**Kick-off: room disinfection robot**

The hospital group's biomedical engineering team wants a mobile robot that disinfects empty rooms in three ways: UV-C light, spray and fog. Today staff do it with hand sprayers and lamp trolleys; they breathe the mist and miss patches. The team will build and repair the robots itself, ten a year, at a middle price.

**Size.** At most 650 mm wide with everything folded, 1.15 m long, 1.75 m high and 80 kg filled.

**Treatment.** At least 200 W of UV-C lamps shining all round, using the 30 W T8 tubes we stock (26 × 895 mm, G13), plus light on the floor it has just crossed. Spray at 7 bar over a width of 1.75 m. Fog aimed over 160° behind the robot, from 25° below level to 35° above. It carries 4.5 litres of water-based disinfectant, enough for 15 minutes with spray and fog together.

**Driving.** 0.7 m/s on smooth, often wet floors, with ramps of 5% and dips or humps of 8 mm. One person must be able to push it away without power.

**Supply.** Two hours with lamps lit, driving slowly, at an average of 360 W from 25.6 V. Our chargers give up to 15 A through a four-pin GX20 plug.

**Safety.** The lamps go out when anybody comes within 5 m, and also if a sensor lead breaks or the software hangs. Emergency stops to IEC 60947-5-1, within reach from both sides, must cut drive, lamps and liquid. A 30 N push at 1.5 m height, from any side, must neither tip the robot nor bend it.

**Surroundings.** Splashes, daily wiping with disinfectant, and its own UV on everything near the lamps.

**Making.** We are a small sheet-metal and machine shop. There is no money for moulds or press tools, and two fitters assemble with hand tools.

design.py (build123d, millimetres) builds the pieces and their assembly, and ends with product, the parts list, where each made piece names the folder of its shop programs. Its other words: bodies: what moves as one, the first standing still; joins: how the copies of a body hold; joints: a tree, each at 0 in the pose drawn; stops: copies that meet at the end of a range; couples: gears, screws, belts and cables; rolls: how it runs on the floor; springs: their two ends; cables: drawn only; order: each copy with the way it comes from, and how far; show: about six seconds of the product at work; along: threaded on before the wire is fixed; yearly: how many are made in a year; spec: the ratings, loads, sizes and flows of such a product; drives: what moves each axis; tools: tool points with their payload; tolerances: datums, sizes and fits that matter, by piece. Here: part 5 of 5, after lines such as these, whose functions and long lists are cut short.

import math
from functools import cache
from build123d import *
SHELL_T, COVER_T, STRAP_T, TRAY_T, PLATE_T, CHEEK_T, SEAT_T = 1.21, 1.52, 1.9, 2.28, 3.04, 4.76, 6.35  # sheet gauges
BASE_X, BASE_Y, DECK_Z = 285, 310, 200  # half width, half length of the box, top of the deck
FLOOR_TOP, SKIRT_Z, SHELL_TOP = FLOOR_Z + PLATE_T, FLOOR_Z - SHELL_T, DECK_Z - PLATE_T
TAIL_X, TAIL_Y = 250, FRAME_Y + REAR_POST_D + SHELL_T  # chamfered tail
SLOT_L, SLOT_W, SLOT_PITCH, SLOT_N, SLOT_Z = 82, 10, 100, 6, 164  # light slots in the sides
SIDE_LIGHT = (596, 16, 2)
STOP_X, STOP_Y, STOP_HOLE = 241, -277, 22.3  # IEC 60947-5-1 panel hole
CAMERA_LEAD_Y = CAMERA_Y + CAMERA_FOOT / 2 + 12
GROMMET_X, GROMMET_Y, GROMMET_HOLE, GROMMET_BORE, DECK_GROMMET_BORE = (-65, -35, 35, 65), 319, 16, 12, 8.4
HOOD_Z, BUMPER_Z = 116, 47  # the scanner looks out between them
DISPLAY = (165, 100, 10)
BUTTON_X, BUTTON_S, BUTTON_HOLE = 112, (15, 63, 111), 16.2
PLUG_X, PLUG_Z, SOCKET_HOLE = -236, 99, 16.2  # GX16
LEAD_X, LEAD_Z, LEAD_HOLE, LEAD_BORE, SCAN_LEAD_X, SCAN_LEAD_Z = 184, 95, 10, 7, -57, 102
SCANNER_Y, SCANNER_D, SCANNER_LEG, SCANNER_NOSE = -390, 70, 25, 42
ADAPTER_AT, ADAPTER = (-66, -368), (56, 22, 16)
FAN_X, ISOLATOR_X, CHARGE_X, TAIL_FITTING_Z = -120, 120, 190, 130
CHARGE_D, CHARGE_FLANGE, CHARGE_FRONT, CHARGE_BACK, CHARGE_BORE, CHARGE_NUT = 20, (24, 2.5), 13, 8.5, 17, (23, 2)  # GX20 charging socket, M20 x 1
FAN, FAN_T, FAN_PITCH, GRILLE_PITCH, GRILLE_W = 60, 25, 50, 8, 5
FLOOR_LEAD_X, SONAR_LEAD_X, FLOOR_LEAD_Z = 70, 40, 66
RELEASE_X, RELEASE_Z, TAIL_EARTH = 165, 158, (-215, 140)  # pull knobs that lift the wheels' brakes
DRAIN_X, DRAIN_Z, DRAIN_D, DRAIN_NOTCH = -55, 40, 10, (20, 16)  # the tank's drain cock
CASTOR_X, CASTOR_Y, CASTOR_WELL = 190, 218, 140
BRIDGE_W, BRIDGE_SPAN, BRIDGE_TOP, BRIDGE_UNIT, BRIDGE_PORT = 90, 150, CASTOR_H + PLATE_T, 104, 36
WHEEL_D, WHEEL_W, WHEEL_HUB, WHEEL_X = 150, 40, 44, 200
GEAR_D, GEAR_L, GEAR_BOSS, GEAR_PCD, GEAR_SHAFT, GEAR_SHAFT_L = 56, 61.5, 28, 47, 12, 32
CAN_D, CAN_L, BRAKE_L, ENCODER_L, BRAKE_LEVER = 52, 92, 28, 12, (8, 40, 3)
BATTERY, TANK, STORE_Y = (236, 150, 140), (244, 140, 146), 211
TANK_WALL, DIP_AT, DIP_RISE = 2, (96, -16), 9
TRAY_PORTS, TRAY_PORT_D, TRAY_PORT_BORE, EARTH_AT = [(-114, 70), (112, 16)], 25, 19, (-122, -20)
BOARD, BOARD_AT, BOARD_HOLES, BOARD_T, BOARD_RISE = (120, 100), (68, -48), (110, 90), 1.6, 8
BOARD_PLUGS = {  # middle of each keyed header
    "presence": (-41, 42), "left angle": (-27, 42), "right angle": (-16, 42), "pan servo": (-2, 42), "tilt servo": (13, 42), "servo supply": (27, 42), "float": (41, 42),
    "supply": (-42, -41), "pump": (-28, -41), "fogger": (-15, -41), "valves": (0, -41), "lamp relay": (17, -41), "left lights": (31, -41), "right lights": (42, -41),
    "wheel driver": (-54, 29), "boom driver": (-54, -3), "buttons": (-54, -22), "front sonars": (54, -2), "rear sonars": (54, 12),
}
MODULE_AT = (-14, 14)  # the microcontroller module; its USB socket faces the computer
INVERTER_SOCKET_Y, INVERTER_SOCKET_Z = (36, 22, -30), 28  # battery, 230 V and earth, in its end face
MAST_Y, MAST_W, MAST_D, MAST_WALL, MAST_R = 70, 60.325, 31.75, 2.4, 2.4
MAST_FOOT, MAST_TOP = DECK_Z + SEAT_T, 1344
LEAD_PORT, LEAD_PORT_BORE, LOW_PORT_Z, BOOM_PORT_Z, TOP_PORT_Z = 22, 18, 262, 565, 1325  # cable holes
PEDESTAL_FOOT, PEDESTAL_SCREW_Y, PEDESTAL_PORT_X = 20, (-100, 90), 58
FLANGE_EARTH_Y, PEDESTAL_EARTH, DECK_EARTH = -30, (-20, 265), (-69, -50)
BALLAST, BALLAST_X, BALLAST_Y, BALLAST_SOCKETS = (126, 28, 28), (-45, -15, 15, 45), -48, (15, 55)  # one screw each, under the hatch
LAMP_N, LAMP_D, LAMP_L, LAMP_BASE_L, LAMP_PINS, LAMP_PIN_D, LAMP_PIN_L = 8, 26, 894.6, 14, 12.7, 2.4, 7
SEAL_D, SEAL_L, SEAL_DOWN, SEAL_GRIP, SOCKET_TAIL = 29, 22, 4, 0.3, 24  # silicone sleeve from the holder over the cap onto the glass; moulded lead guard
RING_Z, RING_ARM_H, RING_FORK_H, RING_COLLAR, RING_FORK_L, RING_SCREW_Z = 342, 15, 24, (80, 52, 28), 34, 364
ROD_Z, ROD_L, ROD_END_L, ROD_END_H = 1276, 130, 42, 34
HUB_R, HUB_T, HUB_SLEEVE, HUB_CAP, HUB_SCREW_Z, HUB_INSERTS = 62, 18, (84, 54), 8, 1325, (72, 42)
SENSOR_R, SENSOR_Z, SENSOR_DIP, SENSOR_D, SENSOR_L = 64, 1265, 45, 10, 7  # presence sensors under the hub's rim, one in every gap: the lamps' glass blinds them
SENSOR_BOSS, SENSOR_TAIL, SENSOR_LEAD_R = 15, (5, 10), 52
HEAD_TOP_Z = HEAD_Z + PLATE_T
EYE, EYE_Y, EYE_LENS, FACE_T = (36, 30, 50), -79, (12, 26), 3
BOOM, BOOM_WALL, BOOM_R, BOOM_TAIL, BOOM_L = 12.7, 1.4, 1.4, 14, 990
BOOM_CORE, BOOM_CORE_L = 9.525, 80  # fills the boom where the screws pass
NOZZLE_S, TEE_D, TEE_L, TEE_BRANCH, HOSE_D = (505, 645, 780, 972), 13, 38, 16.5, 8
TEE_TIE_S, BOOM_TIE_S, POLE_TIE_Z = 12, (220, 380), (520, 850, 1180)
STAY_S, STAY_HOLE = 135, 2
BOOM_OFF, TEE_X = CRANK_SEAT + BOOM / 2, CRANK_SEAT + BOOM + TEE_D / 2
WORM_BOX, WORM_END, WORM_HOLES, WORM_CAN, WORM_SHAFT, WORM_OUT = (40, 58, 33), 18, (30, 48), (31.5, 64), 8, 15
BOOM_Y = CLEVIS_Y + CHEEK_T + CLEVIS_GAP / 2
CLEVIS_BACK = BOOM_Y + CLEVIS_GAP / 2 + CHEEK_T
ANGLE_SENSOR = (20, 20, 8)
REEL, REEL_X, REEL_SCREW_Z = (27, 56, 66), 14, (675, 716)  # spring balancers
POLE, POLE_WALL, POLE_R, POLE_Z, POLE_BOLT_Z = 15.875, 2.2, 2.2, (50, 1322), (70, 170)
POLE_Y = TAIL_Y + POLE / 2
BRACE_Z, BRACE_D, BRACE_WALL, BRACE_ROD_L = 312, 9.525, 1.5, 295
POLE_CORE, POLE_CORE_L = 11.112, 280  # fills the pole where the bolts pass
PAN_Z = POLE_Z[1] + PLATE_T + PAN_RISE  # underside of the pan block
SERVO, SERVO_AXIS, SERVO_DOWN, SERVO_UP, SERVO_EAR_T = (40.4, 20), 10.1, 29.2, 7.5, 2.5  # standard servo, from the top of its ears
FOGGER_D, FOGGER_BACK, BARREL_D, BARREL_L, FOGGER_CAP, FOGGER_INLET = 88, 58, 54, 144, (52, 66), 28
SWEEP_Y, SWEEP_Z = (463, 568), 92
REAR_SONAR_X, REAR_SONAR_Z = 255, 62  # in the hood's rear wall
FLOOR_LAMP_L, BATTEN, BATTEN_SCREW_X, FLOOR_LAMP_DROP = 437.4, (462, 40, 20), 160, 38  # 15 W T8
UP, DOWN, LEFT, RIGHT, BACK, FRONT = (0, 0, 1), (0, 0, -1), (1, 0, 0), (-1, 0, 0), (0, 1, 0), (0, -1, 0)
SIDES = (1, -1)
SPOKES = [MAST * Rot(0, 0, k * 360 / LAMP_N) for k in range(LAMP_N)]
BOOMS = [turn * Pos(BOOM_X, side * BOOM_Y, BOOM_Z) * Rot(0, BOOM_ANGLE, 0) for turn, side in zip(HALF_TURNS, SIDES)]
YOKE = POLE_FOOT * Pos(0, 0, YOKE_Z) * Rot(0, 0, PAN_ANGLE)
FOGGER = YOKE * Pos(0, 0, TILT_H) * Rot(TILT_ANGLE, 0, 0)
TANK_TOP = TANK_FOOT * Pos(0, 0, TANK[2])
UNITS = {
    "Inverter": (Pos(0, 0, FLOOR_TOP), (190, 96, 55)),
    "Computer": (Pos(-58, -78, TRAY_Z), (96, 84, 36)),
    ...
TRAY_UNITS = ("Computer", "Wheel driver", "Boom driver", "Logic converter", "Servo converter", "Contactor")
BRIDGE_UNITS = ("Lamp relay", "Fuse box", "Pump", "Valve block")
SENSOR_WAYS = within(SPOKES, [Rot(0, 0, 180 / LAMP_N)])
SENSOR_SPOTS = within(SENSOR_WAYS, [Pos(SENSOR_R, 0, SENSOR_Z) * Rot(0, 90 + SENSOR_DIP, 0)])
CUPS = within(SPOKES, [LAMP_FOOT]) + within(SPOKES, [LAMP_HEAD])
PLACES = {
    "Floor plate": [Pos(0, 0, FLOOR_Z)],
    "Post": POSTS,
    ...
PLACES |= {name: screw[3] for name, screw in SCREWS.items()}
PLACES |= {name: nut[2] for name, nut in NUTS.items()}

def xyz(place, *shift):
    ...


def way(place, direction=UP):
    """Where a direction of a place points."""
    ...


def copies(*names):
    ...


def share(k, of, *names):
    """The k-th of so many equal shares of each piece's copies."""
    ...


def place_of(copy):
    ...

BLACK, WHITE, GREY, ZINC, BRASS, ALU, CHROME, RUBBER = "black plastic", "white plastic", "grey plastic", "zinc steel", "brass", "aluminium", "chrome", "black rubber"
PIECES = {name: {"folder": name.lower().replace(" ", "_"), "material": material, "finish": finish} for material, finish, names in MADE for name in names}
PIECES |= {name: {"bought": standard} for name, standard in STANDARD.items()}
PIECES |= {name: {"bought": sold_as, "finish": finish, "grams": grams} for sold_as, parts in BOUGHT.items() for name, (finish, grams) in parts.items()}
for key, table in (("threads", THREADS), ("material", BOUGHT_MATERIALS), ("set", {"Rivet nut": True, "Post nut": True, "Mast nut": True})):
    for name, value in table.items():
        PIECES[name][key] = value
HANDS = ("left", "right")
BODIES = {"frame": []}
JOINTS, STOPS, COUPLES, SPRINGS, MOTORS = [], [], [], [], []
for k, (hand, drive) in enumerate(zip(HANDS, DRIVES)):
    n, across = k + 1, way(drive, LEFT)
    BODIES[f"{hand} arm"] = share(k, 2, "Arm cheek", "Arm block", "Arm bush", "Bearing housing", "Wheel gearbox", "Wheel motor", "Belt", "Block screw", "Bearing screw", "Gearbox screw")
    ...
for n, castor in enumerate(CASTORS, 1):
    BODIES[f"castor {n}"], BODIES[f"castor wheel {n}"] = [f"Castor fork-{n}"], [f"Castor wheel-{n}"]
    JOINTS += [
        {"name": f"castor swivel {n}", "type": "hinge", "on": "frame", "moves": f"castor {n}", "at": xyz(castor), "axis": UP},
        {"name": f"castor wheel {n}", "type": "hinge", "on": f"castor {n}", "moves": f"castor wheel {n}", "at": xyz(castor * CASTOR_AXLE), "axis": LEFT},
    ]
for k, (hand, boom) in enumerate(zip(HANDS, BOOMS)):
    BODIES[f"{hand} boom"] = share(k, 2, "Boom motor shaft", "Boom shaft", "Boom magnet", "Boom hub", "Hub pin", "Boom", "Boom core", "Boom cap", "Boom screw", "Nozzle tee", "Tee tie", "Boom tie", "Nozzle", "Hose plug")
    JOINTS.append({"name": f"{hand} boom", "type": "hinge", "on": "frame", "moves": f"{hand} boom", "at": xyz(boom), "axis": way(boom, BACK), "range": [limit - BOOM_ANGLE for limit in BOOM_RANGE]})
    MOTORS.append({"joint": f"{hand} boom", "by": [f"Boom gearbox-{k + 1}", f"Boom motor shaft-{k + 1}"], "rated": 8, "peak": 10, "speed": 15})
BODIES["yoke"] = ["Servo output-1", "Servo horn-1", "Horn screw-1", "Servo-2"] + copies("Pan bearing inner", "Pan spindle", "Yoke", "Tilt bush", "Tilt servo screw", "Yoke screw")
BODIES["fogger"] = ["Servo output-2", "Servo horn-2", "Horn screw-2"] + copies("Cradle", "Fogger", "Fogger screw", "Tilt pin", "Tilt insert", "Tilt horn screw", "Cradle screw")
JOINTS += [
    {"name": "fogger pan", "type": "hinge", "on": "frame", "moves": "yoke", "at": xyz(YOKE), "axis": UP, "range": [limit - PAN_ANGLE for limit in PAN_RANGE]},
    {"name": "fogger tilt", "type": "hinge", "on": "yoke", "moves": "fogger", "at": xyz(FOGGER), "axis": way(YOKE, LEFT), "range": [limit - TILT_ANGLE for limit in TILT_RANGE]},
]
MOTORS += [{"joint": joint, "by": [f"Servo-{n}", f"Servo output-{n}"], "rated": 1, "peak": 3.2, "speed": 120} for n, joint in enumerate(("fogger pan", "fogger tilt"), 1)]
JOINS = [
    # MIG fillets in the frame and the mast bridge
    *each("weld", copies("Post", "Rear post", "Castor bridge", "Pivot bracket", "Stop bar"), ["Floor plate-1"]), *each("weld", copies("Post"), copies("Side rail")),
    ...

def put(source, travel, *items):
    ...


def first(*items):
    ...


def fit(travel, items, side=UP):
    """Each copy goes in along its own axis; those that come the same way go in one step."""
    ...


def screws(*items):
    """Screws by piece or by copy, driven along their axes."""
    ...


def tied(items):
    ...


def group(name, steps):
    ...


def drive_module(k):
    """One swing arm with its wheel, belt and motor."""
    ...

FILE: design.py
def lamp_unit(k):
    n, axis = k + 1, way(CUPS[k])
    steps = []
    for cup in (n, n + LAMP_N):
        steps += group(f"cup {cup}", first(f"Lamp cup-{cup}") + put(way(CUPS[cup - 1]), 30, f"Lamp socket-{cup}", f"Lamp seal-{cup}"))
    return (steps + put(axis, 40, f"@cup {n}") + screws([f"Cup screw-{n}"]) + put(axis, 32, f"Lamp-{n}", f"Lamp base-{n}", f"Lamp base-{n + LAMP_N}")
            + put(axis, 40, f"@cup {n + LAMP_N}") + screws([f"Cup screw-{n + LAMP_N}"]))


def boom_unit(k):
    hand, outward = HANDS[k], way(BOOMS[k], LEFT)
    return (group(f"{hand} boom", first(f"Boom-{k + 1}") + fit(BOOM_CORE_L + 5, [f"Boom core-{k + 1}"], DOWN) + put(outward, 10, *share(k, 2, "Nozzle tee"))
                  + tied(share(k, 2, "Tee tie", "Boom tie")) + fit(15, share(k, 2, "Nozzle", "Hose plug", "Boom cap")))
            + put(outward, 20, f"@{hand} boom") + screws(share(k, 2, "Boom screw")))


def rod_unit(k):
    n, outward = k + 1, way(SPOKES[k], LEFT)
    return (group(f"rod end {n}", first(f"Rod end-{n}") + fit(12, [f"Rod end insert-{n}", f"Cup insert-{n + LAMP_N}"]))
            + put(outward, 25, f"Lamp rod-{n}") + put(outward, ROD_L, f"Rod nut-{2 * n - 1}") + put(outward, 30, f"Rod nut-{2 * n}") + put(outward, 25, f"@rod end {n}"))


def under_hood(lift, drop, *items):
    """What is fitted inside the hood comes in through the scanner's slot."""
    return [{"put": list(items), "path": [way(place_of(items[0]), (0, 0, -lift)), [0, 0, -drop], [0, -150, 0]]}]


def all_of(build, count):
    return [step for k in range(count) for step in build(k)]


ORDER = [
    # frame
    *first("Floor plate-1"), *fit(5, copies("Floor nut", "Bay nut")), *put(UP, 10, *copies("Pivot bracket", "Stop bar")),
    *all_of(lambda k: group(f"bridge {k + 1}", first(f"Castor bridge-{k + 1}") + fit(5, share(k, 4, "Bridge nut"))) + put(UP, 10, f"@bridge {k + 1}"), 4),
    *put(UP, 10, *copies("Post", "Rear post")), *put(UP, 30, *copies("Side rail")), *put(UP, 30, "Rear rail-1"),
    *fit(14, copies("Rivet nut", "Post nut")), *fit(5, copies("Rail seal")),
    # running gear
    *all_of(lambda k: put(DOWN, 80, *share(k, 4, "Castor plate", "Castor fork", "Castor wheel")), 4), *fit(80, copies("Castor screw")), *fit(15, copies("Castor nut")),
    *put(UP, 180, "Bulkhead-1"), *screws("Bulkhead screw"),
    *fit(125, copies("Spring bolt")), *put(UP, 120, *copies("Spring bolt nut")), *put(UP, 120, *copies("Stop pad")), *all_of(drive_module, 2),
    *put(UP, 80, *copies("Arm spring")), *put(UP, 60, *copies("Spring cap")), *put(UP, 20, *copies("Preload nut")),
    *fit(8, copies("Guard post")), *put(UP, 80, *copies("Drive guard")), *screws("Guard screw"),
    # supply, spray system and electronics
    *put(UP, 180, "Inverter-1", *copies(*BRIDGE_UNITS)), *screws("Inverter screw", ["Earth screw-1"], "Bridge unit screw"), *fit(14, ["Restrictor-1"]),
    *group("tank", first("Tank-1") + put(UP, 130, "Float switch-1", "Float seal-1")), *put(UP, 180, "Battery-1", "@tank"),
    *all_of(lambda k: group(f"strap {k + 1}", first(copies("Battery strap", "Tank strap")[k]) + fit(10, share(k, 4, "Strap pad"))) + put(UP, 180, f"@strap {k + 1}"), 4), *screws("Strap screw"),
    *group("tray", first("Tray-1") + fit(5, copies("Tray nut", "Board nut")) + put(UP, 10, *copies(*TRAY_UNITS, "Board post", "Tray grommet")) + screws("Tray unit screw") + put(UP, 10, "Controller board-1") + screws("Board screw")),
    *put(UP, 10, *copies("Tray post")), *put(UP, 100, "@tray"), *screws("Tray screw"),
    *group("mast bridge", first("Mast seat-1") + put(DOWN, 10, *copies("Seat rail")) + fit(10, copies("Seat end"), DOWN) + fit(12, ["Riser grommet-1"])), *put(UP, 50, "@mast bridge"), *put(UP, 30, *copies("Seat shim")), *fit(30, copies("Seat screw")),
    # shell
    *all_of(lambda k: group(f"{HANDS[k]} side", first(f"Side panel-{k + 1}") + fit(30, [f"Side light-{k + 1}"]) + put((SIDES[k], 0, 0), 5, f"Side sign-{k + 1}")) + put((SIDES[k], 0, 0), 30, f"@{HANDS[k]} side"), 2),
    *screws("Skirt screw", "Corner screw"),
    *group("nose", first("Front wall-1") + fit(5, copies("Wall nut", "Wall grommet", "Scanner grommet")) + put(FRONT, 10, "Bumper-1", "Nose hood-1") + put(BACK, 15, "Panel socket-1") + fit(12, ["Socket nut-1"]) + fit(12, ["Link plug-1"])
           + under_hood(3, 78, "Display-1") + all_of(lambda k: under_hood(4, 76, f"Corner light-{k + 1}", *share(k, 2, "Corner LED")), 2) + fit(25, copies("Push button"))
           + all_of(lambda k: under_hood(22, place_of(f"Push button nut-{k + 1}").position.Z - 105, f"Push button nut-{k + 1}"), 6) + fit(20, share(0, 2, "Sonar"))
           + put(FRONT, 110, "Scanner base-1", "Scanner turret-1") + screws("Scanner screw") + put(FRONT, 100, "Scanner adapter-1")),
    *put(FRONT, 30, "@nose"), *screws("Nose screw"),
    *group("tail", first("Tail wall-1") + put(BACK, 10, "Fan cowl-1") + put(FRONT, 40, "Fan-1", "Isolator-1", "Charge socket-1") + screws("Fan screw") + fit(30, ["Isolator nut-1", "Charge socket nut-1", "Drain cock-1", *share(0, 2, "Cable gland"), *copies("Release knob")])
           + fit(25, ["Drain nut-1", "Earth stud-3", *share(0, 2, "Gland nut"), *copies("Release nut")], DOWN) + fit(12, ["Earth stud nut-3"])),
    *put(BACK, 60, "@tail"), *screws("Tail screw"),
    *group("deck", first("Deck-1") + fit(8, copies("Deck nut", "Deck grommet", "Camera grommet", "Lid gasket", "Tank lid gasket")) + fit(12, ["Earth stud-2"], DOWN) + fit(12, ["Earth stud nut-2"])
           + all_of(lambda k: put(UP, 20, *share(k, 2, "Stop button", "Stop button head")), 2) + put(DOWN, 15, *copies("Stop button contacts"))
           + put(UP, 10, "Deck camera-1", "Deck camera face-1") + fit(13, ["Camera screw-1"])),
    *put(UP, 60, "@deck"), *screws("Deck screw", "Wall screw"), *group("tank lid", first("Tank lid-1") + fit(8, ["Neck grommet-1"])),
    *put(UP, 30, *copies("Deck lid"), "@tank lid"), *screws("Lid screw", "Tank lid screw"), *put(UP, 20, "Tank cap-1"),
    # mast and pedestal
    *group("mast", first("Mast flange-1") + put(UP, 10, "Standpipe-1") + put(UP, 30, "Mast-1") + fit(14, copies("Mast nut") + copies("Mast grommet")[:2])), *put(UP, 10, "@mast", *copies("Ballast")), *screws("Mast bolt", "Ballast screw", ["Earth screw-2"]),
    *put(UP, 5, *copies("Keeper spacer")), *put(UP, 35, "Ballast keeper-1"), *screws("Keeper screw"),
    *group("pedestal", first("Pedestal-1") + put(UP, 10, "Wedge-1") + fit(8, copies("Pedestal grommet", "Pedestal plug", "Sign nut", "Sign gasket")) + fit(12, ["Earth stud-1"], DOWN) + fit(12, ["Earth stud nut-1"])),
    *put(UP, MAST_TOP - DECK_Z + 10, "@pedestal"), *screws("Pedestal screw"), *fit(8, ["Front sign-1"]), *screws("Sign screw"),
    *group("lamp ring", first("Lamp ring-1") + fit(20, share(0, 2, "Cup insert"))), *put(UP, MAST_TOP - RING_Z + 10, "@lamp ring"), *screws("Ring screw"),
    # booms
    *all_of(lambda k: group(f"boom shaft {k + 1}", first(f"Boom shaft-{k + 1}") + fit(5, [f"Boom magnet-{k + 1}"])), 2),
    *group("outer plate", first("Outer plate-1") + fit(6, share(1, 2, "Boom bush")) + fit(5, copies("Angle sensor")) + screws("Sensor screw")),
    *group("boom drive", first("Motor plate-1") + fit(6, share(0, 2, "Boom bush")) + all_of(lambda k: put(FRONT, 20, *share(k, 2, "Boom gearbox", "Boom motor", "Boom motor shaft")), 2) + screws("Worm screw")
           + put(BACK, 20, "@boom shaft 1", "@boom shaft 2") + put(BACK, 30, *copies("Boom hub")) + fit(26, copies("Hub pin")) + fit(8, copies("Clevis post", "Clevis dowel")) + put(BACK, 10, "@outer plate") + screws("Clevis screw")),
    *fit(8, ["Mast grommet-3"]), *fit(35, copies("Crush sleeve")), *put(BACK, 10, "Boom block-1"), *put(BACK, 40, "@boom drive"), *screws("Clevis bolt"), *all_of(boom_unit, 2), *put(BACK, 10, *copies("Balancer")), *screws("Balancer screw"),
    # lamp cage and head
    *group("top hub", first("Top hub-1") + fit(12, copies("Hub insert", "Head insert", "Presence sensor")) + all_of(rod_unit, LAMP_N)), *put(UP, 90, "@top hub"), *screws("Hub screw"),
    *all_of(lamp_unit, LAMP_N),
    *group("head", first("Head plate-1") + put(UP, 10, "Head hood-1") + fit(8, copies("Head grommet", "Hood grommet")) + put(FRONT, 40, "Head camera-1", "Head camera lens-1") + screws("Head camera screw") + put(FRONT, 10, "Head face-1")),
    *put(UP, 10, "@head"), *screws("Head screw"),
    # pole and fogger
    *put(BACK, 12, "Brace rod-1"), *put(BACK, BRACE_ROD_L, "Pole brace-1"), *group("pole", first("Pole-1") + put(UP, 10, "Pole plate-1") + fit(5, copies("Pan nut")) + put(DOWN, POLE_CORE_L + 5, "Pole core-1")), *put(BACK, 40, "@pole"), *screws("Pole bolt"), *fit(15, ["Brace nut-1"]),
    *all_of(lambda k: group(f"servo {k + 1}", first(*share(k, 2, "Servo", "Servo output", "Servo horn")) + screws(share(k, 2, "Horn screw"))), 2),
    *group("pan block", first("Pan block-1") + fit(8, copies("Servo insert")) + put(UP, 30, "Pan bearing outer-2", "Pan bearing inner-2") + put(UP, 24, "Pan spacer-1") + put(UP, 8, "Pan bearing outer-1", "Pan bearing inner-1") + put(DOWN, 20, "@servo 1") + screws("Pan servo screw")
           + put(UP, 32, "Pan spindle-1")),
    *fit(8, copies("Pan post")), *put(UP, 35, "@pan block"), *screws("Pan screw"),
    *put(UP, 10, "Yoke-1"), *screws("Yoke screw"), *fit(6, ["Tilt bush-1"]),
    *group("cradle", first("Cradle-1") + fit(10, ["Tilt insert-1"])), *put(UP, 80, "@cradle"), *fit(20, ["Tilt pin-1"]),
    *put(way(YOKE, RIGHT), 20, "@servo 2"), *screws("Tilt servo screw", "Tilt horn screw"), *put(way(FOGGER), 60, *copies("Fogger", "Fogger screw")), *screws("Cradle screw"), *tied(copies("Pole tie")),
    # floor lamp
    *group("floor lamp", first("Lamp hood-1") + fit(5, copies("Hood nut")) + fit(20, share(1, 2, "Cable gland", "Sonar")) + fit(10, share(1, 2, "Gland nut"), DOWN) + put(DOWN, 70, "Batten-1", "Floor lamp-1") + screws("Batten screw")
           + put(FRONT, 10, *copies("Hood arm")) + screws("Hood screw")),
    *put(BACK, 60, "@floor lamp"), *screws("Arm screw"),
]


# Cables and hoses
BEND = 4.5  # bend radius, in diameters
PLUS, SIGNAL, MAINS, EARTH, HOSE = "red rubber", "grey rubber", "white rubber", "#7aa52a rubber", "#2f6fe0 plastic"
DUCT_X, RUN_Z, HATCH_RUN_Z = 141, 157, 150  # in the guards' troughs, under the mast bridge, through the hatch
LAMP_LEAD, LAMP_LANE_X, LAMP_LANES = 3.5, 22, (-6.6, -3, 3, 6.6)
HOSE_X, POLE_HOSE_X = BOOM_OFF + (BOOM + HOSE_D) / 2, -(POLE + HOSE_D) / 2


def cable(d, finish, *route, bend=BEND):
    """A cable along straight runs, rounded at the corners. A body's name in the route takes over the points that follow."""
    body, bodies, corners = "frame", [], []
    for item in route:
        if isinstance(item, str):
            body = item
        else:
            bodies.append(body)
            corners.append(Vector(*item))
    runs = [b - a for a, b in zip(corners, corners[1:])]
    halves = [0, *[math.radians(a.get_angle(b)) / 2 for a, b in zip(runs, runs[1:])], 0]
    room = [0.98 * run.length / max(math.tan(a) + math.tan(b), 1e-6) for run, a, b in zip(runs, halves, halves[1:])]
    points = [(bodies[0], corners[0], runs[0])]
    for k in range(1, len(runs)):
        before, after, radius = runs[k - 1].normalized(), runs[k].normalized(), min(bend * d, room[k - 1], room[k])
        reach = radius * math.tan(halves[k])
        if reach < 1:
            points.append((bodies[k], corners[k], before + after))
            continue
        crown = corners[k] + (after - before).normalized() * radius * (1 / math.cos(halves[k]) - 1)
        points += [(bodies[k], corners[k] - before * reach, before), (bodies[k], crown, before + after), (bodies[k], corners[k] + after * reach, after)]
    points.append((bodies[-1], corners[-1], runs[-1]))
    return {"d": d, "finish": finish, "through": [[name, [round(v, 2) for v in point], [round(v, 4) for v in heading.normalized()]] for name, point, heading in points]}


def rise(point, z):
    """A terminal, and the corner above it."""
    return [point, (point[0], point[1], z)]


def socket(unit, k, z=RUN_Z):
    place, (length, width, height) = UNITS[unit]
    return rise(xyz(place, 8 - length / 2, (k - (min(int(width / 13), 6) - 1) / 2) * 12, height - 6), z)


def inverter_socket(k, reach):
    """A socket in the inverter's end face, and the corner in front of it."""
    place, (length, _, _) = UNITS["Inverter"]
    return [xyz(place, x - length / 2, INVERTER_SOCKET_Y[k], INVERTER_SOCKET_Z) for x in (6, -reach)]


def ballast_socket(n, k, across, z):
    """A ballast's socket for the mains (0) or its lamps (1)."""
    return rise(xyz(PLACES["Ballast"][n], BALLAST_SOCKETS[k], -across, BALLAST[2] - 6), z)


def header(name, z=RUN_Z):
    return rise(xyz(PLACES["Controller board"][0], *BOARD_PLUGS[name], BOARD_T), z)


def fuse(k, z=RUN_Z, side=-1):
    """A terminal of the fuse box: the ways on the inner side, feeds and return on the outer."""
    place, (_, width, height) = UNITS["Fuse box"]
    return rise(xyz(place, (k - 4.5) * 10, side * (width / 2 - 5), height), z)


def stud(side, z):
    place, (_, width, height) = UNITS["Contactor"]
    return rise(xyz(place, 0, -side * width / 4, height + 2), z)


def on(copy, *point):
    return xyz(place_of(copy), *point)


def out_of(copy, start, end):
    """A terminal on a piece's axis, and the corner behind it."""
    return [on(copy, 0, 0, start), on(copy, 0, 0, end)]


def riser(source, x, y, z):
    """From a socket under the mast bridge, up through the riser to a height in the mast."""
    return [*source, (x, MAST_Y + y, source[-1][2]), (x, MAST_Y + y, z)]


def fused(k, d, z, unit, *between):
    """From a way of the fuse box along the right duct to a unit's first socket."""
    end = socket(unit, 0, z)[::-1]
    return cable(d, RUBBER, *fuse(k, z), *(between or [(-DUCT_X, end[0][1] - 45, z)]), *end)


def lamp_leads(k):
    """Both leads of a lamp, double-insulated in UV-proof silicone; each twin ballast feeds two neighbours."""
    lane, side = (k + 1) % 4, 1 if (k + 1) % LAMP_N < 4 else -1
    lane = lane if side > 0 else 3 - lane
    ballast, dx, dy = BALLAST_X.index(side * BALLAST_X[3 - lane // 2]), (-1.9, 1.9)[lane % 2], (-1.9, 1.9)[lane // 2]
    lane_y, across = MAST_Y + LAMP_LANES[lane], side * (2.5 + 5 * (lane % 2))
    foot, head, port = on(f"Lamp cup-{k + 1}", 0, 0, -48), xyz(SPOKES[k], 100, 0, ROD_Z + 8), (side * PEDESTAL_PORT_X + dx, MAST_Y + dy)
    in_line = abs(foot[0]) < 1
    lower = [*ballast_socket(ballast, 1, across, 240 + 3 * lane), (*port, 250 + 3 * lane), (*port, 314), *[(side * 60, foot[1] - (foot[1] - MAST_Y) * 0.1, 322)] * in_line, foot, on(f"Lamp cup-{k + 1}", 0, 0, -SOCKET_TAIL)]
    upper = [*ballast_socket(ballast, 1, -across, 252 + 3 * lane), (side * 58, lane_y - 8, LOW_PORT_Z - 2), (side * 42, lane_y, LOW_PORT_Z - 2), (side * LAMP_LANE_X, lane_y, LOW_PORT_Z - 2),
             (side * LAMP_LANE_X, lane_y, TOP_PORT_Z + 1), (side * 62, lane_y, TOP_PORT_Z + 1), *[(side * 54, MAST_Y + 0.6 * (head[1] - MAST_Y), ROD_Z + 22)] * in_line,
             head, xyz(SPOKES[k], 138, 0, ROD_Z + 8), xyz(SPOKES[k], 165, 0, ROD_Z + 30), *out_of(f"Lamp cup-{k + 1 + LAMP_N}", -SOCKET_TAIL, -42)[::-1]]
    return [cable(LAMP_LEAD, SIGNAL, *route, bend=3.6) for route in (lower, upper)]


def sensor_drop(n, z):
    """From a height over the hub, down through its rim to a presence sensor."""
    hole, tail = xyz(SENSOR_WAYS[n], SENSOR_LEAD_R, 0, 0), xyz(SENSOR_SPOTS[n], 0, 0, -SENSOR_TAIL[1])
    return [(*hole[:2], z), (*hole[:2], 2 * tail[2] - SENSOR_Z - 2), tail]

def presence_lines(k):
    """From the board up the mast and out at its top to one sensor, and from that to its neighbour."""
    side, lane, z = (1, -1, -1, 1)[k], (2, 2, -2, -2)[k], TOP_PORT_Z + 5.5
    drop, link_z = sensor_drop(2 * k, ROD_Z + 26), ROD_Z + HUB_T
    round_sleeve = [(side * 56, MAST_Y + 20 * lane, z - 8)] * (abs(drop[0][0]) < HUB_SLEEVE[0] / 2)
    return [cable(2, SIGNAL, *riser(header("presence", 147 + k), side * 3, 1.5 * lane, z), (side * 58, MAST_Y + lane, z), *round_sleeve, *drop),
            cable(2, SIGNAL, *sensor_drop(2 * k, link_z)[::-1], *sensor_drop(2 * k - 1, link_z))]


def release_line(k):
    """The Bowden cable from a knob on the tail to the brake of one wheel's motor."""
    side, lever = SIDES[k], on(f"Wheel motor-{k + 1}", 0, 4 - BRAKE_LEVER[1], -GEAR_L - CAN_L - (BRAKE_L + BRAKE_LEVER[2]) / 2)
    down = [[(-150, 190, RELEASE_Z), (-134, 165, 150), (-134, 131, 118)], [(148, 190, RELEASE_Z), (148, -80, RELEASE_Z - 12), (131, -129, 140)]][k]
    return cable(5, RUBBER, *out_of(f"Release knob-{k + 1}", -22, -42), (-side * 156, 278, RELEASE_Z), *down, (-side * 128, side * 128, lever[2]), f"{HANDS[k]} arm", (-side * 80, *lever[1:]), lever)


def boom_lines(k):
    """Hose, stay, motor lead and angle sensor lead of one boom."""
    side, boom, body, n = SIDES[k], BOOMS[k], f"{HANDS[k]} boom", k + 1
    valve = xyz(UNITS["Valve block"][0], -k * BRIDGE_UNIT / 3, -8, 12)
    low, x = 90 - 26 * k, GROMMET_X[2 - k]
    loop = [[(x, GROMMET_Y, 250), (-55, GROMMET_Y + 10, 265), (-55, 280, 345), (16, 262, 350), (44, 200, 392)], [(x, GROMMET_Y, 235), (-88, GROMMET_Y + 6, 262), (-70, GROMMET_Y - 20, 335), (-52, 205, 392)]][k]
    hose = [valve, (-138 + 6 * k, valve[1], valve[2]), (-138 + 6 * k, 303, low), (x, 303, low), (x, GROMMET_Y, 150), *loop, (side * 66, BOOM_Y, 398), body, xyz(boom, HOSE_X, 0, 150),
            *[xyz(boom, HOSE_X, 0, s) for s in BOOM_TIE_S], xyz(boom, HOSE_X, 0, BOOM_TIE_S[1] + 20), xyz(boom, TEE_X, 0, NOZZLE_S[0] - TEE_L), xyz(boom, TEE_X, 0, NOZZLE_S[0] - 6)]
    lead_x, can_top = GROMMET_X[0] + side * 2.2, on(f"Boom motor-{n}", 0, WORM_BOX[1] - WORM_END + WORM_CAN[1], -WORM_BOX[2] / 2)
    motor = [*socket("Boom driver", 1 + k, 152 + 5 * k), (-DUCT_X + 8, 120, 152 + 5 * k), (-DUCT_X + 8, 298, 152 + 5 * k), (lead_x, GROMMET_Y, 152 + 5 * k), (lead_x, GROMMET_Y, 205), (lead_x - 25, GROMMET_Y, 290),
             (-46 + side * 2, 190, 385), (side * 4 - 14, 172, 520), (side * 22, can_top[1] + 6, 570), can_top]
    sensor = [*riser(header(f"{HANDS[k]} angle", 150), side * 5, 5, BOOM_PORT_Z), (side * 5, CLEVIS_BACK + 26, BOOM_PORT_Z), *out_of(f"Angle sensor-{n}", ANGLE_SENSOR[2], 26)[::-1]]
    return [cable(HOSE_D, HOSE, *hose), *[cable(HOSE_D, HOSE, body, xyz(boom, TEE_X, 0, a + 6), xyz(boom, TEE_X, 0, b - 6)) for a, b in zip(NOZZLE_S, NOZZLE_S[1:])],
            cable(4, RUBBER, *motor, bend=14), cable(3, RUBBER, *sensor),
            cable(1, "steel", (side * (REEL_X + REEL[0] / 2), BOOM_Y - 8, REEL_SCREW_Z[0]), body, xyz(boom, BOOM_OFF - BOOM / 2, 0, STAY_S))]


def side_lines(k):
    """Lights of one side, and the wheel motor's cable."""
    side, strip = SIDES[k], (SIDES[k] * (BASE_X - SHELL_T - SIDE_LIGHT[2]), -200, SLOT_Z - 3)
    light = out_of(f"Corner light-{k + 1}", -2, -22)[::-1]
    port = TRAY_PORTS[k][0] + 4, TRAY_PORTS[k][1] + 3
    over = [[*socket("Wheel driver", 0, 184), (*port, 184)], [*socket("Wheel driver", 2, 184), (-25, 46, 182), (50, 44, 158), (*port, 158)]][k]
    motor = out_of(f"Wheel motor-{k + 1}", -GEAR_L - CAN_L - BRAKE_L - ENCODER_L - 6, -GEAR_L - CAN_L - BRAKE_L - ENCODER_L - 58)
    return [cable(3, RUBBER, *header(f"{HANDS[k]} lights", 178), (side * 150, -130, 178), (side * 235, -200, strip[2]), strip),
            cable(3, RUBBER, (strip[0], -230, strip[2]), (side * 205, -230, HATCH_RUN_Z), (side * 205, -325, HATCH_RUN_Z), *light),
            cable(7, RUBBER, *over, (*port, WHEEL_D / 2), *motor[1:1 + k], f"{HANDS[k]} arm", motor[0])]


def head_line(d, lane, source, side, *end):
    """From the board up the mast, out at its top and across to the fogger's head."""
    z = TOP_PORT_Z - 4
    return cable(d, RUBBER, *riser(source, *lane, z), (side * 64, MAST_Y + lane[1], z), (side * 64, 180, 1335), *end)


BATTERY_POSTS = [(side * (BATTERY[0] / 3 + 8), -STORE_Y, FLOOR_TOP + BATTERY[2] + 4) for side in SIDES]
ISOLATOR_STUDS = [on("Isolator-1", side * 12, -14, -26) for side in SIDES]
STOP_TERMINALS = [[(side * (STOP_X - 10), STOP_Y + y, SHELL_TOP - 36), (side * (STOP_X - 36), STOP_Y + y, SHELL_TOP - 36)] for side in SIDES for y in (-8, 8)]
BUTTON_ENDS = [out_of(copy, -22, -35) for copy in copies("Push button")]
PUMP_PORTS = [xyz(UNITS["Pump"][0], BRIDGE_UNIT / 2 - 16, side * 28, 31) for side in SIDES]
CABLES = [
    # battery, isolator, contactor, fuse box
    cable(6, PLUS, BATTERY_POSTS[0], (DUCT_X + 8, -STORE_Y, 177), (DUCT_X + 8, -60, RUN_Z), (DUCT_X + 8, 280, RUN_Z), ISOLATOR_STUDS[0]),
    cable(6, PLUS, ISOLATOR_STUDS[1], (133, 280, 152), (133, 105, 157), (124, 88, 157)),
    cable(6, PLUS, (100, 84, 157), (100, 50, 157), (60, -10, 159), (-60, -60, 178), (-207, -130, 178), *fuse(8, 170, 1)[::-1]),
    cable(6, PLUS, (120, 84, 157), (120, 40, 159), (70, -20, 160), (-60, -70, 185), (-207, -145, 185), *fuse(5, 180, 1)[::-1]),
    cable(6, RUBBER, BATTERY_POSTS[1], *fuse(2, 177, 1)[::-1]),
    cable(7, RUBBER, *out_of("Charge socket-1", -CHARGE_BACK, -45), (DUCT_X + 30, 275, 172), (DUCT_X + 16, 200, 172), (DUCT_X + 18, 150, RUN_Z), (DUCT_X + 18, -60, RUN_Z), (DUCT_X + 18, -180, 177), (-DUCT_X + 20, -180, 177), *fuse(2, 172)[::-1]),
    # loads on the fuse box
    cable(7, RUBBER, *fuse(8, 160), (-DUCT_X - 6, -130, 160), (-DUCT_X - 6, 36, 160), (-140, 92, 184), *socket("Wheel driver", 4, 184)[::-1]), fused(7, 4, 156, "Boom driver"),
    fused(6, 4, 152, "Servo converter", (-DUCT_X + 6, -100, 152), (-DUCT_X + 6, 22, 152), (-10, 28, 152)), fused(3, 4, 160, "Logic converter", (-DUCT_X - 5, -110, 160), (-60, -26, 160)),
    cable(5, RUBBER, *fuse(5, 170), (-DUCT_X, -128, 170), *header("supply", 170)[::-1]),
    cable(7, RUBBER, *fuse(4, 165), (-DUCT_X - 14, -150, 165), (-DUCT_X - 14, 0, RUN_Z), (-DUCT_X - 14, 50, RUN_Z), (-118, 70, 150), (-118, 70, 92), *inverter_socket(0, 38)[::-1]),
    cable(3, RUBBER, *fuse(1, 150), (-DUCT_X - 22, -150, 150), (-DUCT_X - 22, 290, 150), (FAN_X - 24, TAIL_Y - 36, 150), on("Fan-1", -24, -14, FAN_T)),
    cable(4, RUBBER, *socket("Logic converter", 1, 154), (-40, -24, 160), (-70, -40, 172), *socket("Computer", 5, 172)[::-1]),
    cable(4, RUBBER, *socket("Servo converter", 1, 154), (60, 56, 154), *header("servo supply", 154)[::-1]),
    # stop loop
    cable(4, "#d9c21e plastic", *fuse(0, 155), (-LEAD_X, -BASE_Y + 14, 155), (-LEAD_X, -BASE_Y + 14, LEAD_Z), (-LEAD_X, -BASE_Y - 20, LEAD_Z), (-LEAD_X + 6, -BASE_Y - 62, LEAD_Z - 8),
          on("Link plug-1", 34, 0, 52), on("Link plug-1", 18, 0, 23), bend=3),
    cable(3, PLUS, on("Panel socket-1", -4, 0, -7.5), on("Panel socket-1", -4, 0, -24), (PLUG_X + 10, -BASE_Y + 25, 130), *STOP_TERMINALS[2][::-1]),
    cable(3, PLUS, *STOP_TERMINALS[3], (-DUCT_X, -BASE_Y + 14, 182), (DUCT_X, -BASE_Y + 14, 182), *STOP_TERMINALS[0][::-1]),
    cable(3, PLUS, *STOP_TERMINALS[1], (DUCT_X + 2, -150, 146), (DUCT_X + 2, 80, 146), (130, 80, 146)),
    cable(3, RUBBER, (130, 96, 146), (DUCT_X + 8, 96, 146), (DUCT_X + 8, -129, 146), (-150, -129, 146), (-165, -180, 146), *fuse(7, 146, 1)[::-1]),  # the coil's return
    # 230 V
    cable(5, MAINS, *inverter_socket(1, 24), (-113, 64, 84), (-113, 64, 152), (-80, 32, 158), (60, 32, 160), (DUCT_X - 4, 0, 152), (DUCT_X - 4, -200, 152), *socket("Lamp relay", 0, 150)[::-1]),
    cable(3, EARTH, *inverter_socket(2, 27), (*EARTH_AT, FLOOR_TOP + 2.75)),
    cable(3, EARTH, (*EARTH_AT, FLOOR_TOP + 2.75), (*EARTH_AT, 47), (-136, 50, 44), (-136, 128, 60), (-134, 134, 150), (-146, 200, 170), (-146, 270, 164), (-170, 305, 140), *out_of("Earth stud-3", 10, 34)[::-1]),
    cable(5, MAINS, *socket("Lamp relay", 1, 160), (DUCT_X - 10, -190, 178), (DUCT_X - 10, -40, 170), (60, 0, 156), *riser([(30, 50, 156)], 5, -5, LOW_PORT_Z + 3), (70, MAST_Y - 5, LOW_PORT_Z + 3), *ballast_socket(3, 0, 5, 268)[::-1]),
    *[cable(4, MAINS, *ballast_socket(n + 1, 0, -2, 242), *ballast_socket(n, 0, 2, 242)[::-1], bend=3.2) for n in range(len(BALLAST_X) - 1)],
    cable(5, MAINS, *socket("Lamp relay", 2, 150), (156, -205, 150), (156, -160, 134), (156, 160, 134), (142, 200, 148), (142, 292, 148), (110, 312, 84), (FLOOR_LEAD_X, 305, FLOOR_LEAD_Z), (FLOOR_LEAD_X, SWEEP_Y[0] + 20, FLOOR_LEAD_Z), on("Batten-1", FLOOR_LEAD_X, -BATTEN[1] / 2, -14)),
    cable(3, EARTH, *ballast_socket(1, 0, 7, 248), *out_of("Earth screw-2", 2.75, 248 - MAST_FOOT)[::-1]),
    cable(3, EARTH, *ballast_socket(0, 0, -7, 244), *out_of("Earth stud-2", 10, 244 - SHELL_TOP)[::-1]),
    cable(3, EARTH, *out_of("Earth screw-2", 2.75, PEDESTAL_EARTH[1] - MAST_FOOT), *out_of("Earth stud-1", 10, 40)[::-1]),
    *[lead for k in range(LAMP_N) for lead in lamp_leads(k)],
    # computer
    cable(4, SIGNAL, *socket("Computer", 4, 166), (-10, -40, 166), (4, BOARD_AT[1] + MODULE_AT[1], 131), on("Controller board-1", MODULE_AT[0] - 22, MODULE_AT[1], BOARD_T + 6)),
    cable(5, RUBBER, *socket("Computer", 0, 184), (-40, -200, 184), (-40, -BASE_Y + 14, 182), (-40, -BASE_Y - 25, 150), on("Display-1", -40, 0, -DISPLAY[2])),
    cable(4, RUBBER, *socket("Computer", 1, 181), (-DUCT_X + 8, -150, 181), (-DUCT_X + 8, -BASE_Y + 13, 150), (SCAN_LEAD_X, -BASE_Y + 19, SCAN_LEAD_Z), (SCAN_LEAD_X, -BASE_Y - 22, SCAN_LEAD_Z), (-112, -BASE_Y - 40, 72),
          (-116, ADAPTER_AT[1], BUMPER_Z + 8), (ADAPTER_AT[0] - ADAPTER[0] / 2, ADAPTER_AT[1], BUMPER_Z + 8)),
    cable(3, RUBBER, (ADAPTER_AT[0] + ADAPTER[0] / 2, ADAPTER_AT[1] - 6, BUMPER_Z + 10), on("Scanner base-1", -18, 8, SCANNER_LEG - 8)),
    cable(4, MAINS, *socket("Computer", 2, 184), (0, -170, 181), (0, CAMERA_LEAD_Y, 181), (0, CAMERA_LEAD_Y, 232), on("Deck camera-1", 0, 18, 38), bend=3.2),
    cable(4, RUBBER, *riser([*socket("Computer", 3, 168), (-30, -20, 158), (-10, 40, 158)], 0, 0, HEAD_TOP_Z + EYE[2] / 2), on("Head camera-1", 0, EYE[1] / 2, EYE[2] / 2)),
    # board
    cable(3, SIGNAL, *header("wheel driver", 150), (-30, 20, 152), (-50, 58, 170), *socket("Wheel driver", 1, 170)[::-1]),
    cable(3, SIGNAL, *header("boom driver", 146), *rise(xyz(UNITS["Boom driver"][0], 22, 0, 18), 146)[::-1]),
    cable(3, SIGNAL, *header("lamp relay", 146), (DUCT_X - 12, -140, 146), (DUCT_X + 12, -174, 146), *rise(xyz(UNITS["Lamp relay"][0], 44, 0, 14), 146)[::-1]),
    cable(4, RUBBER, *header("pump", 166), (DUCT_X + 25, -30, 152), (DUCT_X + 25, 140, 152), (DUCT_X + 25, 168, 178), (CASTOR_X, 186, 178), xyz(UNITS["Pump"][0], -30, 0, 54)),
    cable(4, RUBBER, *header("valves", 174), (-DUCT_X - 25, -40, 170), (-DUCT_X - 25, -8, 158), (-DUCT_X - 25, 166, 158), xyz(UNITS["Valve block"][0], -BRIDGE_UNIT / 3 - 6, -11, 50)),
    cable(3, RUBBER, *header("float", 150), (60, 46, 150), (10, 110, 155), (-134, 112, 160), (-134, 180, 162), (-128, 210, 195), *out_of("Float switch-1", 5, 16)[::-1]),
    cable(4, SIGNAL, *header("buttons", 186), (-BUTTON_X, -200, 186), (-BUTTON_X, -BASE_Y + 24, 184), *BUTTON_ENDS[3][::-1]),
    # one core of this lead ends at each button, and the return runs on
    *[cable(4, SIGNAL, *BUTTON_ENDS[a], *BUTTON_ENDS[b][::-1]) for a, b in ((3, 4), (4, 5), (3, 0), (0, 1), (1, 2))],
    cable(3, RUBBER, *header("front sonars", 165), (DUCT_X + 14, -150, 165), (DUCT_X + 14, -BASE_Y - 20, 140), *out_of("Sonar-1", -16, -34)[::-1]),
    cable(3, RUBBER, *out_of("Sonar-1", -16, -30), (100, -BASE_Y - 40, 124), (-100, -BASE_Y - 40, 124), *out_of("Sonar-2", -16, -30)[::-1]),
    cable(4, RUBBER, *header("rear sonars", 143), (DUCT_X - 3, -20, 143), (DUCT_X - 3, 175, 143), (DUCT_X - 3, 296, 112), (SONAR_LEAD_X + 30, 290, 80), (SONAR_LEAD_X, 292, FLOOR_LEAD_Z), (SONAR_LEAD_X, SWEEP_Y[0] + 24, FLOOR_LEAD_Z),
          (120, SWEEP_Y[0] + 20, 56), (REAR_SONAR_X, SWEEP_Y[0] + 20, REAR_SONAR_Z), on("Sonar-3", 0, 0, -16)),
    cable(3, RUBBER, *out_of("Sonar-3", -16, -32), (200, SWEEP_Y[1] - 16, 66), (-200, SWEEP_Y[1] - 16, 66), *out_of("Sonar-4", -16, -32)[::-1]),
    *[lead for k in range(len(SENSOR_SPOTS) // 2) for lead in presence_lines(k)],
    *side_lines(0), *side_lines(1), release_line(0), release_line(1),
    # fogger head
    head_line(3, (-8, -1.5), header("pan servo", 154), -1, (-40, POLE_Y - 50, 1320), (0, POLE_Y - 36, PAN_Z - SERVO_DOWN + 4), on("Servo-1", SERVO_AXIS, 0, 4 - SERVO_DOWN)),
    head_line(3, (-8, 1.5), header("tilt servo", 158), -1, (-60, 270, 1335), (-70, 335, 1350), "yoke", xyz(YOKE, -88, 38, 20), xyz(YOKE, -88, 34, 116), on("Servo-2", 46, 0, 4 - SERVO_DOWN), on("Servo-2", SERVO_AXIS, 0, 4 - SERVO_DOWN)),
    head_line(4, (-4, -5), header("fogger", 161), -1, (-50, 250, 1345), (20, 255, 1370), (75, 240, 1440), "fogger", xyz(FOGGER, 0, -100, -24), xyz(FOGGER, 0, -57, -20)),
    # liquid: tank, pump, valves, booms and fogger
    cable(HOSE_D, HOSE, xyz(TANK_TOP, DIP_AT[0] + 8, DIP_AT[1], DIP_RISE), xyz(TANK_TOP, 215, DIP_AT[1], DIP_RISE), (266, 195, 134), (266, *PUMP_PORTS[1][1:]), PUMP_PORTS[1], bend=3.4),
    cable(HOSE_D, HOSE, (DRAIN_X, STORE_Y + TANK[1] / 2 - 12, DRAIN_Z), on("Drain cock-1", 0, 0, -22)),
    cable(HOSE_D, HOSE, PUMP_PORTS[0], (130, *PUMP_PORTS[0][1:]), (130, 303.5, 128), (-120, 303.5, 128), (-244, 306, 117), (-244, CASTOR_Y + BRIDGE_UNIT / 3, BRIDGE_TOP + 12), xyz(UNITS["Valve block"][0], BRIDGE_UNIT / 3, 8, 12), bend=3.2),
    cable(HOSE_D, HOSE, *out_of("Restrictor-1", 4, 40), (-130, 302, 106), (GROMMET_X[3], 296, 106), (GROMMET_X[3], GROMMET_Y, 160), (GROMMET_X[3], GROMMET_Y, 250),
          (20, TAIL_Y - 12, 345), (POLE_HOSE_X, TAIL_Y - 9, 410), *[(POLE_HOSE_X, POLE_Y, z) for z in (480, *POLE_TIE_Z, 1270)],
          "yoke", xyz(YOKE, -90, 50, -30), xyz(YOKE, -90, 50, 100), xyz(YOKE, -62, 18, 143), "fogger", xyz(FOGGER, 0, -FOGGER_INLET, FOGGER_D / 2 + 36), xyz(FOGGER, 0, -FOGGER_INLET, FOGGER_D / 2 - 10)),
    *boom_lines(0), *boom_lines(1),
]

product = {
    "name": "UV disinfection mobile robot",
    "yearly": 10,
    "pieces": PIECES,
    "bodies": BODIES,
    "joins": JOINS,
    "tolerances": {"together": [["Motor plate", "Outer plate"]]},  # a numbered pair: dowel holes and bush seats are reamed through both, screwed face to face
    "joints": JOINTS,
    "stops": STOPS,
    "couples": COUPLES,
    "springs": SPRINGS,
    "rolls": {"along": FRONT, "wheels": [[f"{hand} wheel", f"Drive wheel-{k + 1}"] for k, hand in enumerate(HANDS)] + [[f"castor wheel {n}", f"Castor wheel-{n}"] for n in (1, 2, 3, 4)]},
    "drives": MOTORS,
    "tools": [
        {"on": "Tank-1", "at": [0, STORE_Y, FLOOR_TOP + TANK[2] / 2], "payload_kg": 4.5},
        *[{"on": share(k, 2, "Nozzle")[-1], "at": xyz(place_of(share(k, 2, "Nozzle")[-1])), "payload_kg": 0.06} for k in range(2)],  # the filled hose
        {"on": "Fogger-1", "at": xyz(FOGGER, 0, BARREL_L, 0), "payload_kg": 0.02},
    ],
    # Rails
    #   25.6 V battery, 40 A: isolator, then the contactor's near stud.
    #   25.6 V logic bank, always on: 12 V converter 5 A (computer, and by its USB ports display, scanner, cameras and the board's 5 V), fan 2 A, stop loop 2 A, charging socket 20 A (two pins to each pole; the charger gives 15 A).
    #   25.6 V drive bank, behind the contactor: wheel driver 20 A, boom driver 5 A, inverter 20 A, 7.4 V servo converter 5 A (8 A out), board 7.5 A.
    #   230 V inverter, 1.3 A: lamp relay, four twin ballasts and the floor lamp; three-core leads. Floor plate, tail wall, deck, mast and pedestal have earth leads; the floor lamp earths its hood.
    #   Every 230 V part is enclosed and its leads are double-insulated; the lids are bonded through their screws, whose seats are masked from the paint.
    # Stop loop: fuse, link plug, both stop buttons, contactor coil, return bar. It drops the drives, the brakes' supply, the lamps, the pump and the fogger; the computer stays on.
    # Wheel motors (4.5 A, 9 A peak), their brakes and encoders: wheel driver, one 7 mm cable each. Boom motors (1.5 A peak): boom driver, 4 mm leads.
    # Lamp relay: two contacts in series. The controller closes one. The other closes only while all eight presence sensors give their 'clear' level and the watchdog is fed,
    #   by logic that no program can override: a person, a cut lead, a pulled plug or a hung controller drops it. The feedback contact reports a welded contact.
    #   The closed contacts of two neighbouring sensors lie in series between 5 V and each of the board's four presence inputs.
    # Data: computer to controller by USB; controller to wheel driver by its second serial port; boom driver, sonars and input expander by I2C.
    # Board outputs, each behind a fuse: pump 1.7 A, fogger 2.5 A, three valves, lamp relay, lights, two servos (4 A, 10 A plugs). Board inputs: boom angles, four pairs of presence sensors, sonars, float switch, six buttons.
    # Liquid: the booms take 0.19 l/min and the fogger 0.045 through its restrictor, so a fill sprays for 19 minutes; the pump's relief valve returns the rest.
    "cables": CABLES,
    "order": ORDER,
    "show": [
        {"light": True, "seconds": 0.5},
        {"move": {"roll": 400, "left boom": 64, "right boom": 64}, "seconds": 2},
        {"move": {"roll": 800, "fogger pan": -120, "fogger tilt": 40}, "seconds": 1.5},
        {"move": {"roll": 1100, "fogger pan": 0, "fogger tilt": 0, "left boom": 0, "right boom": 0}, "seconds": 2},
    ],
    "spec": {
        "grams": 55000,
        "volts": 25.6, "watts": 360, "run_hours": 2,  # lamps lit, driving slowly
        "flows": [{"of": "water", "bar": 7, "in": xyz(PLACES["Nozzle tee"][3], 0, 0, 2 - TEE_L / 2), "out": xyz(PLACES["Nozzle"][3], 0, 0, 16)}],
    },
}
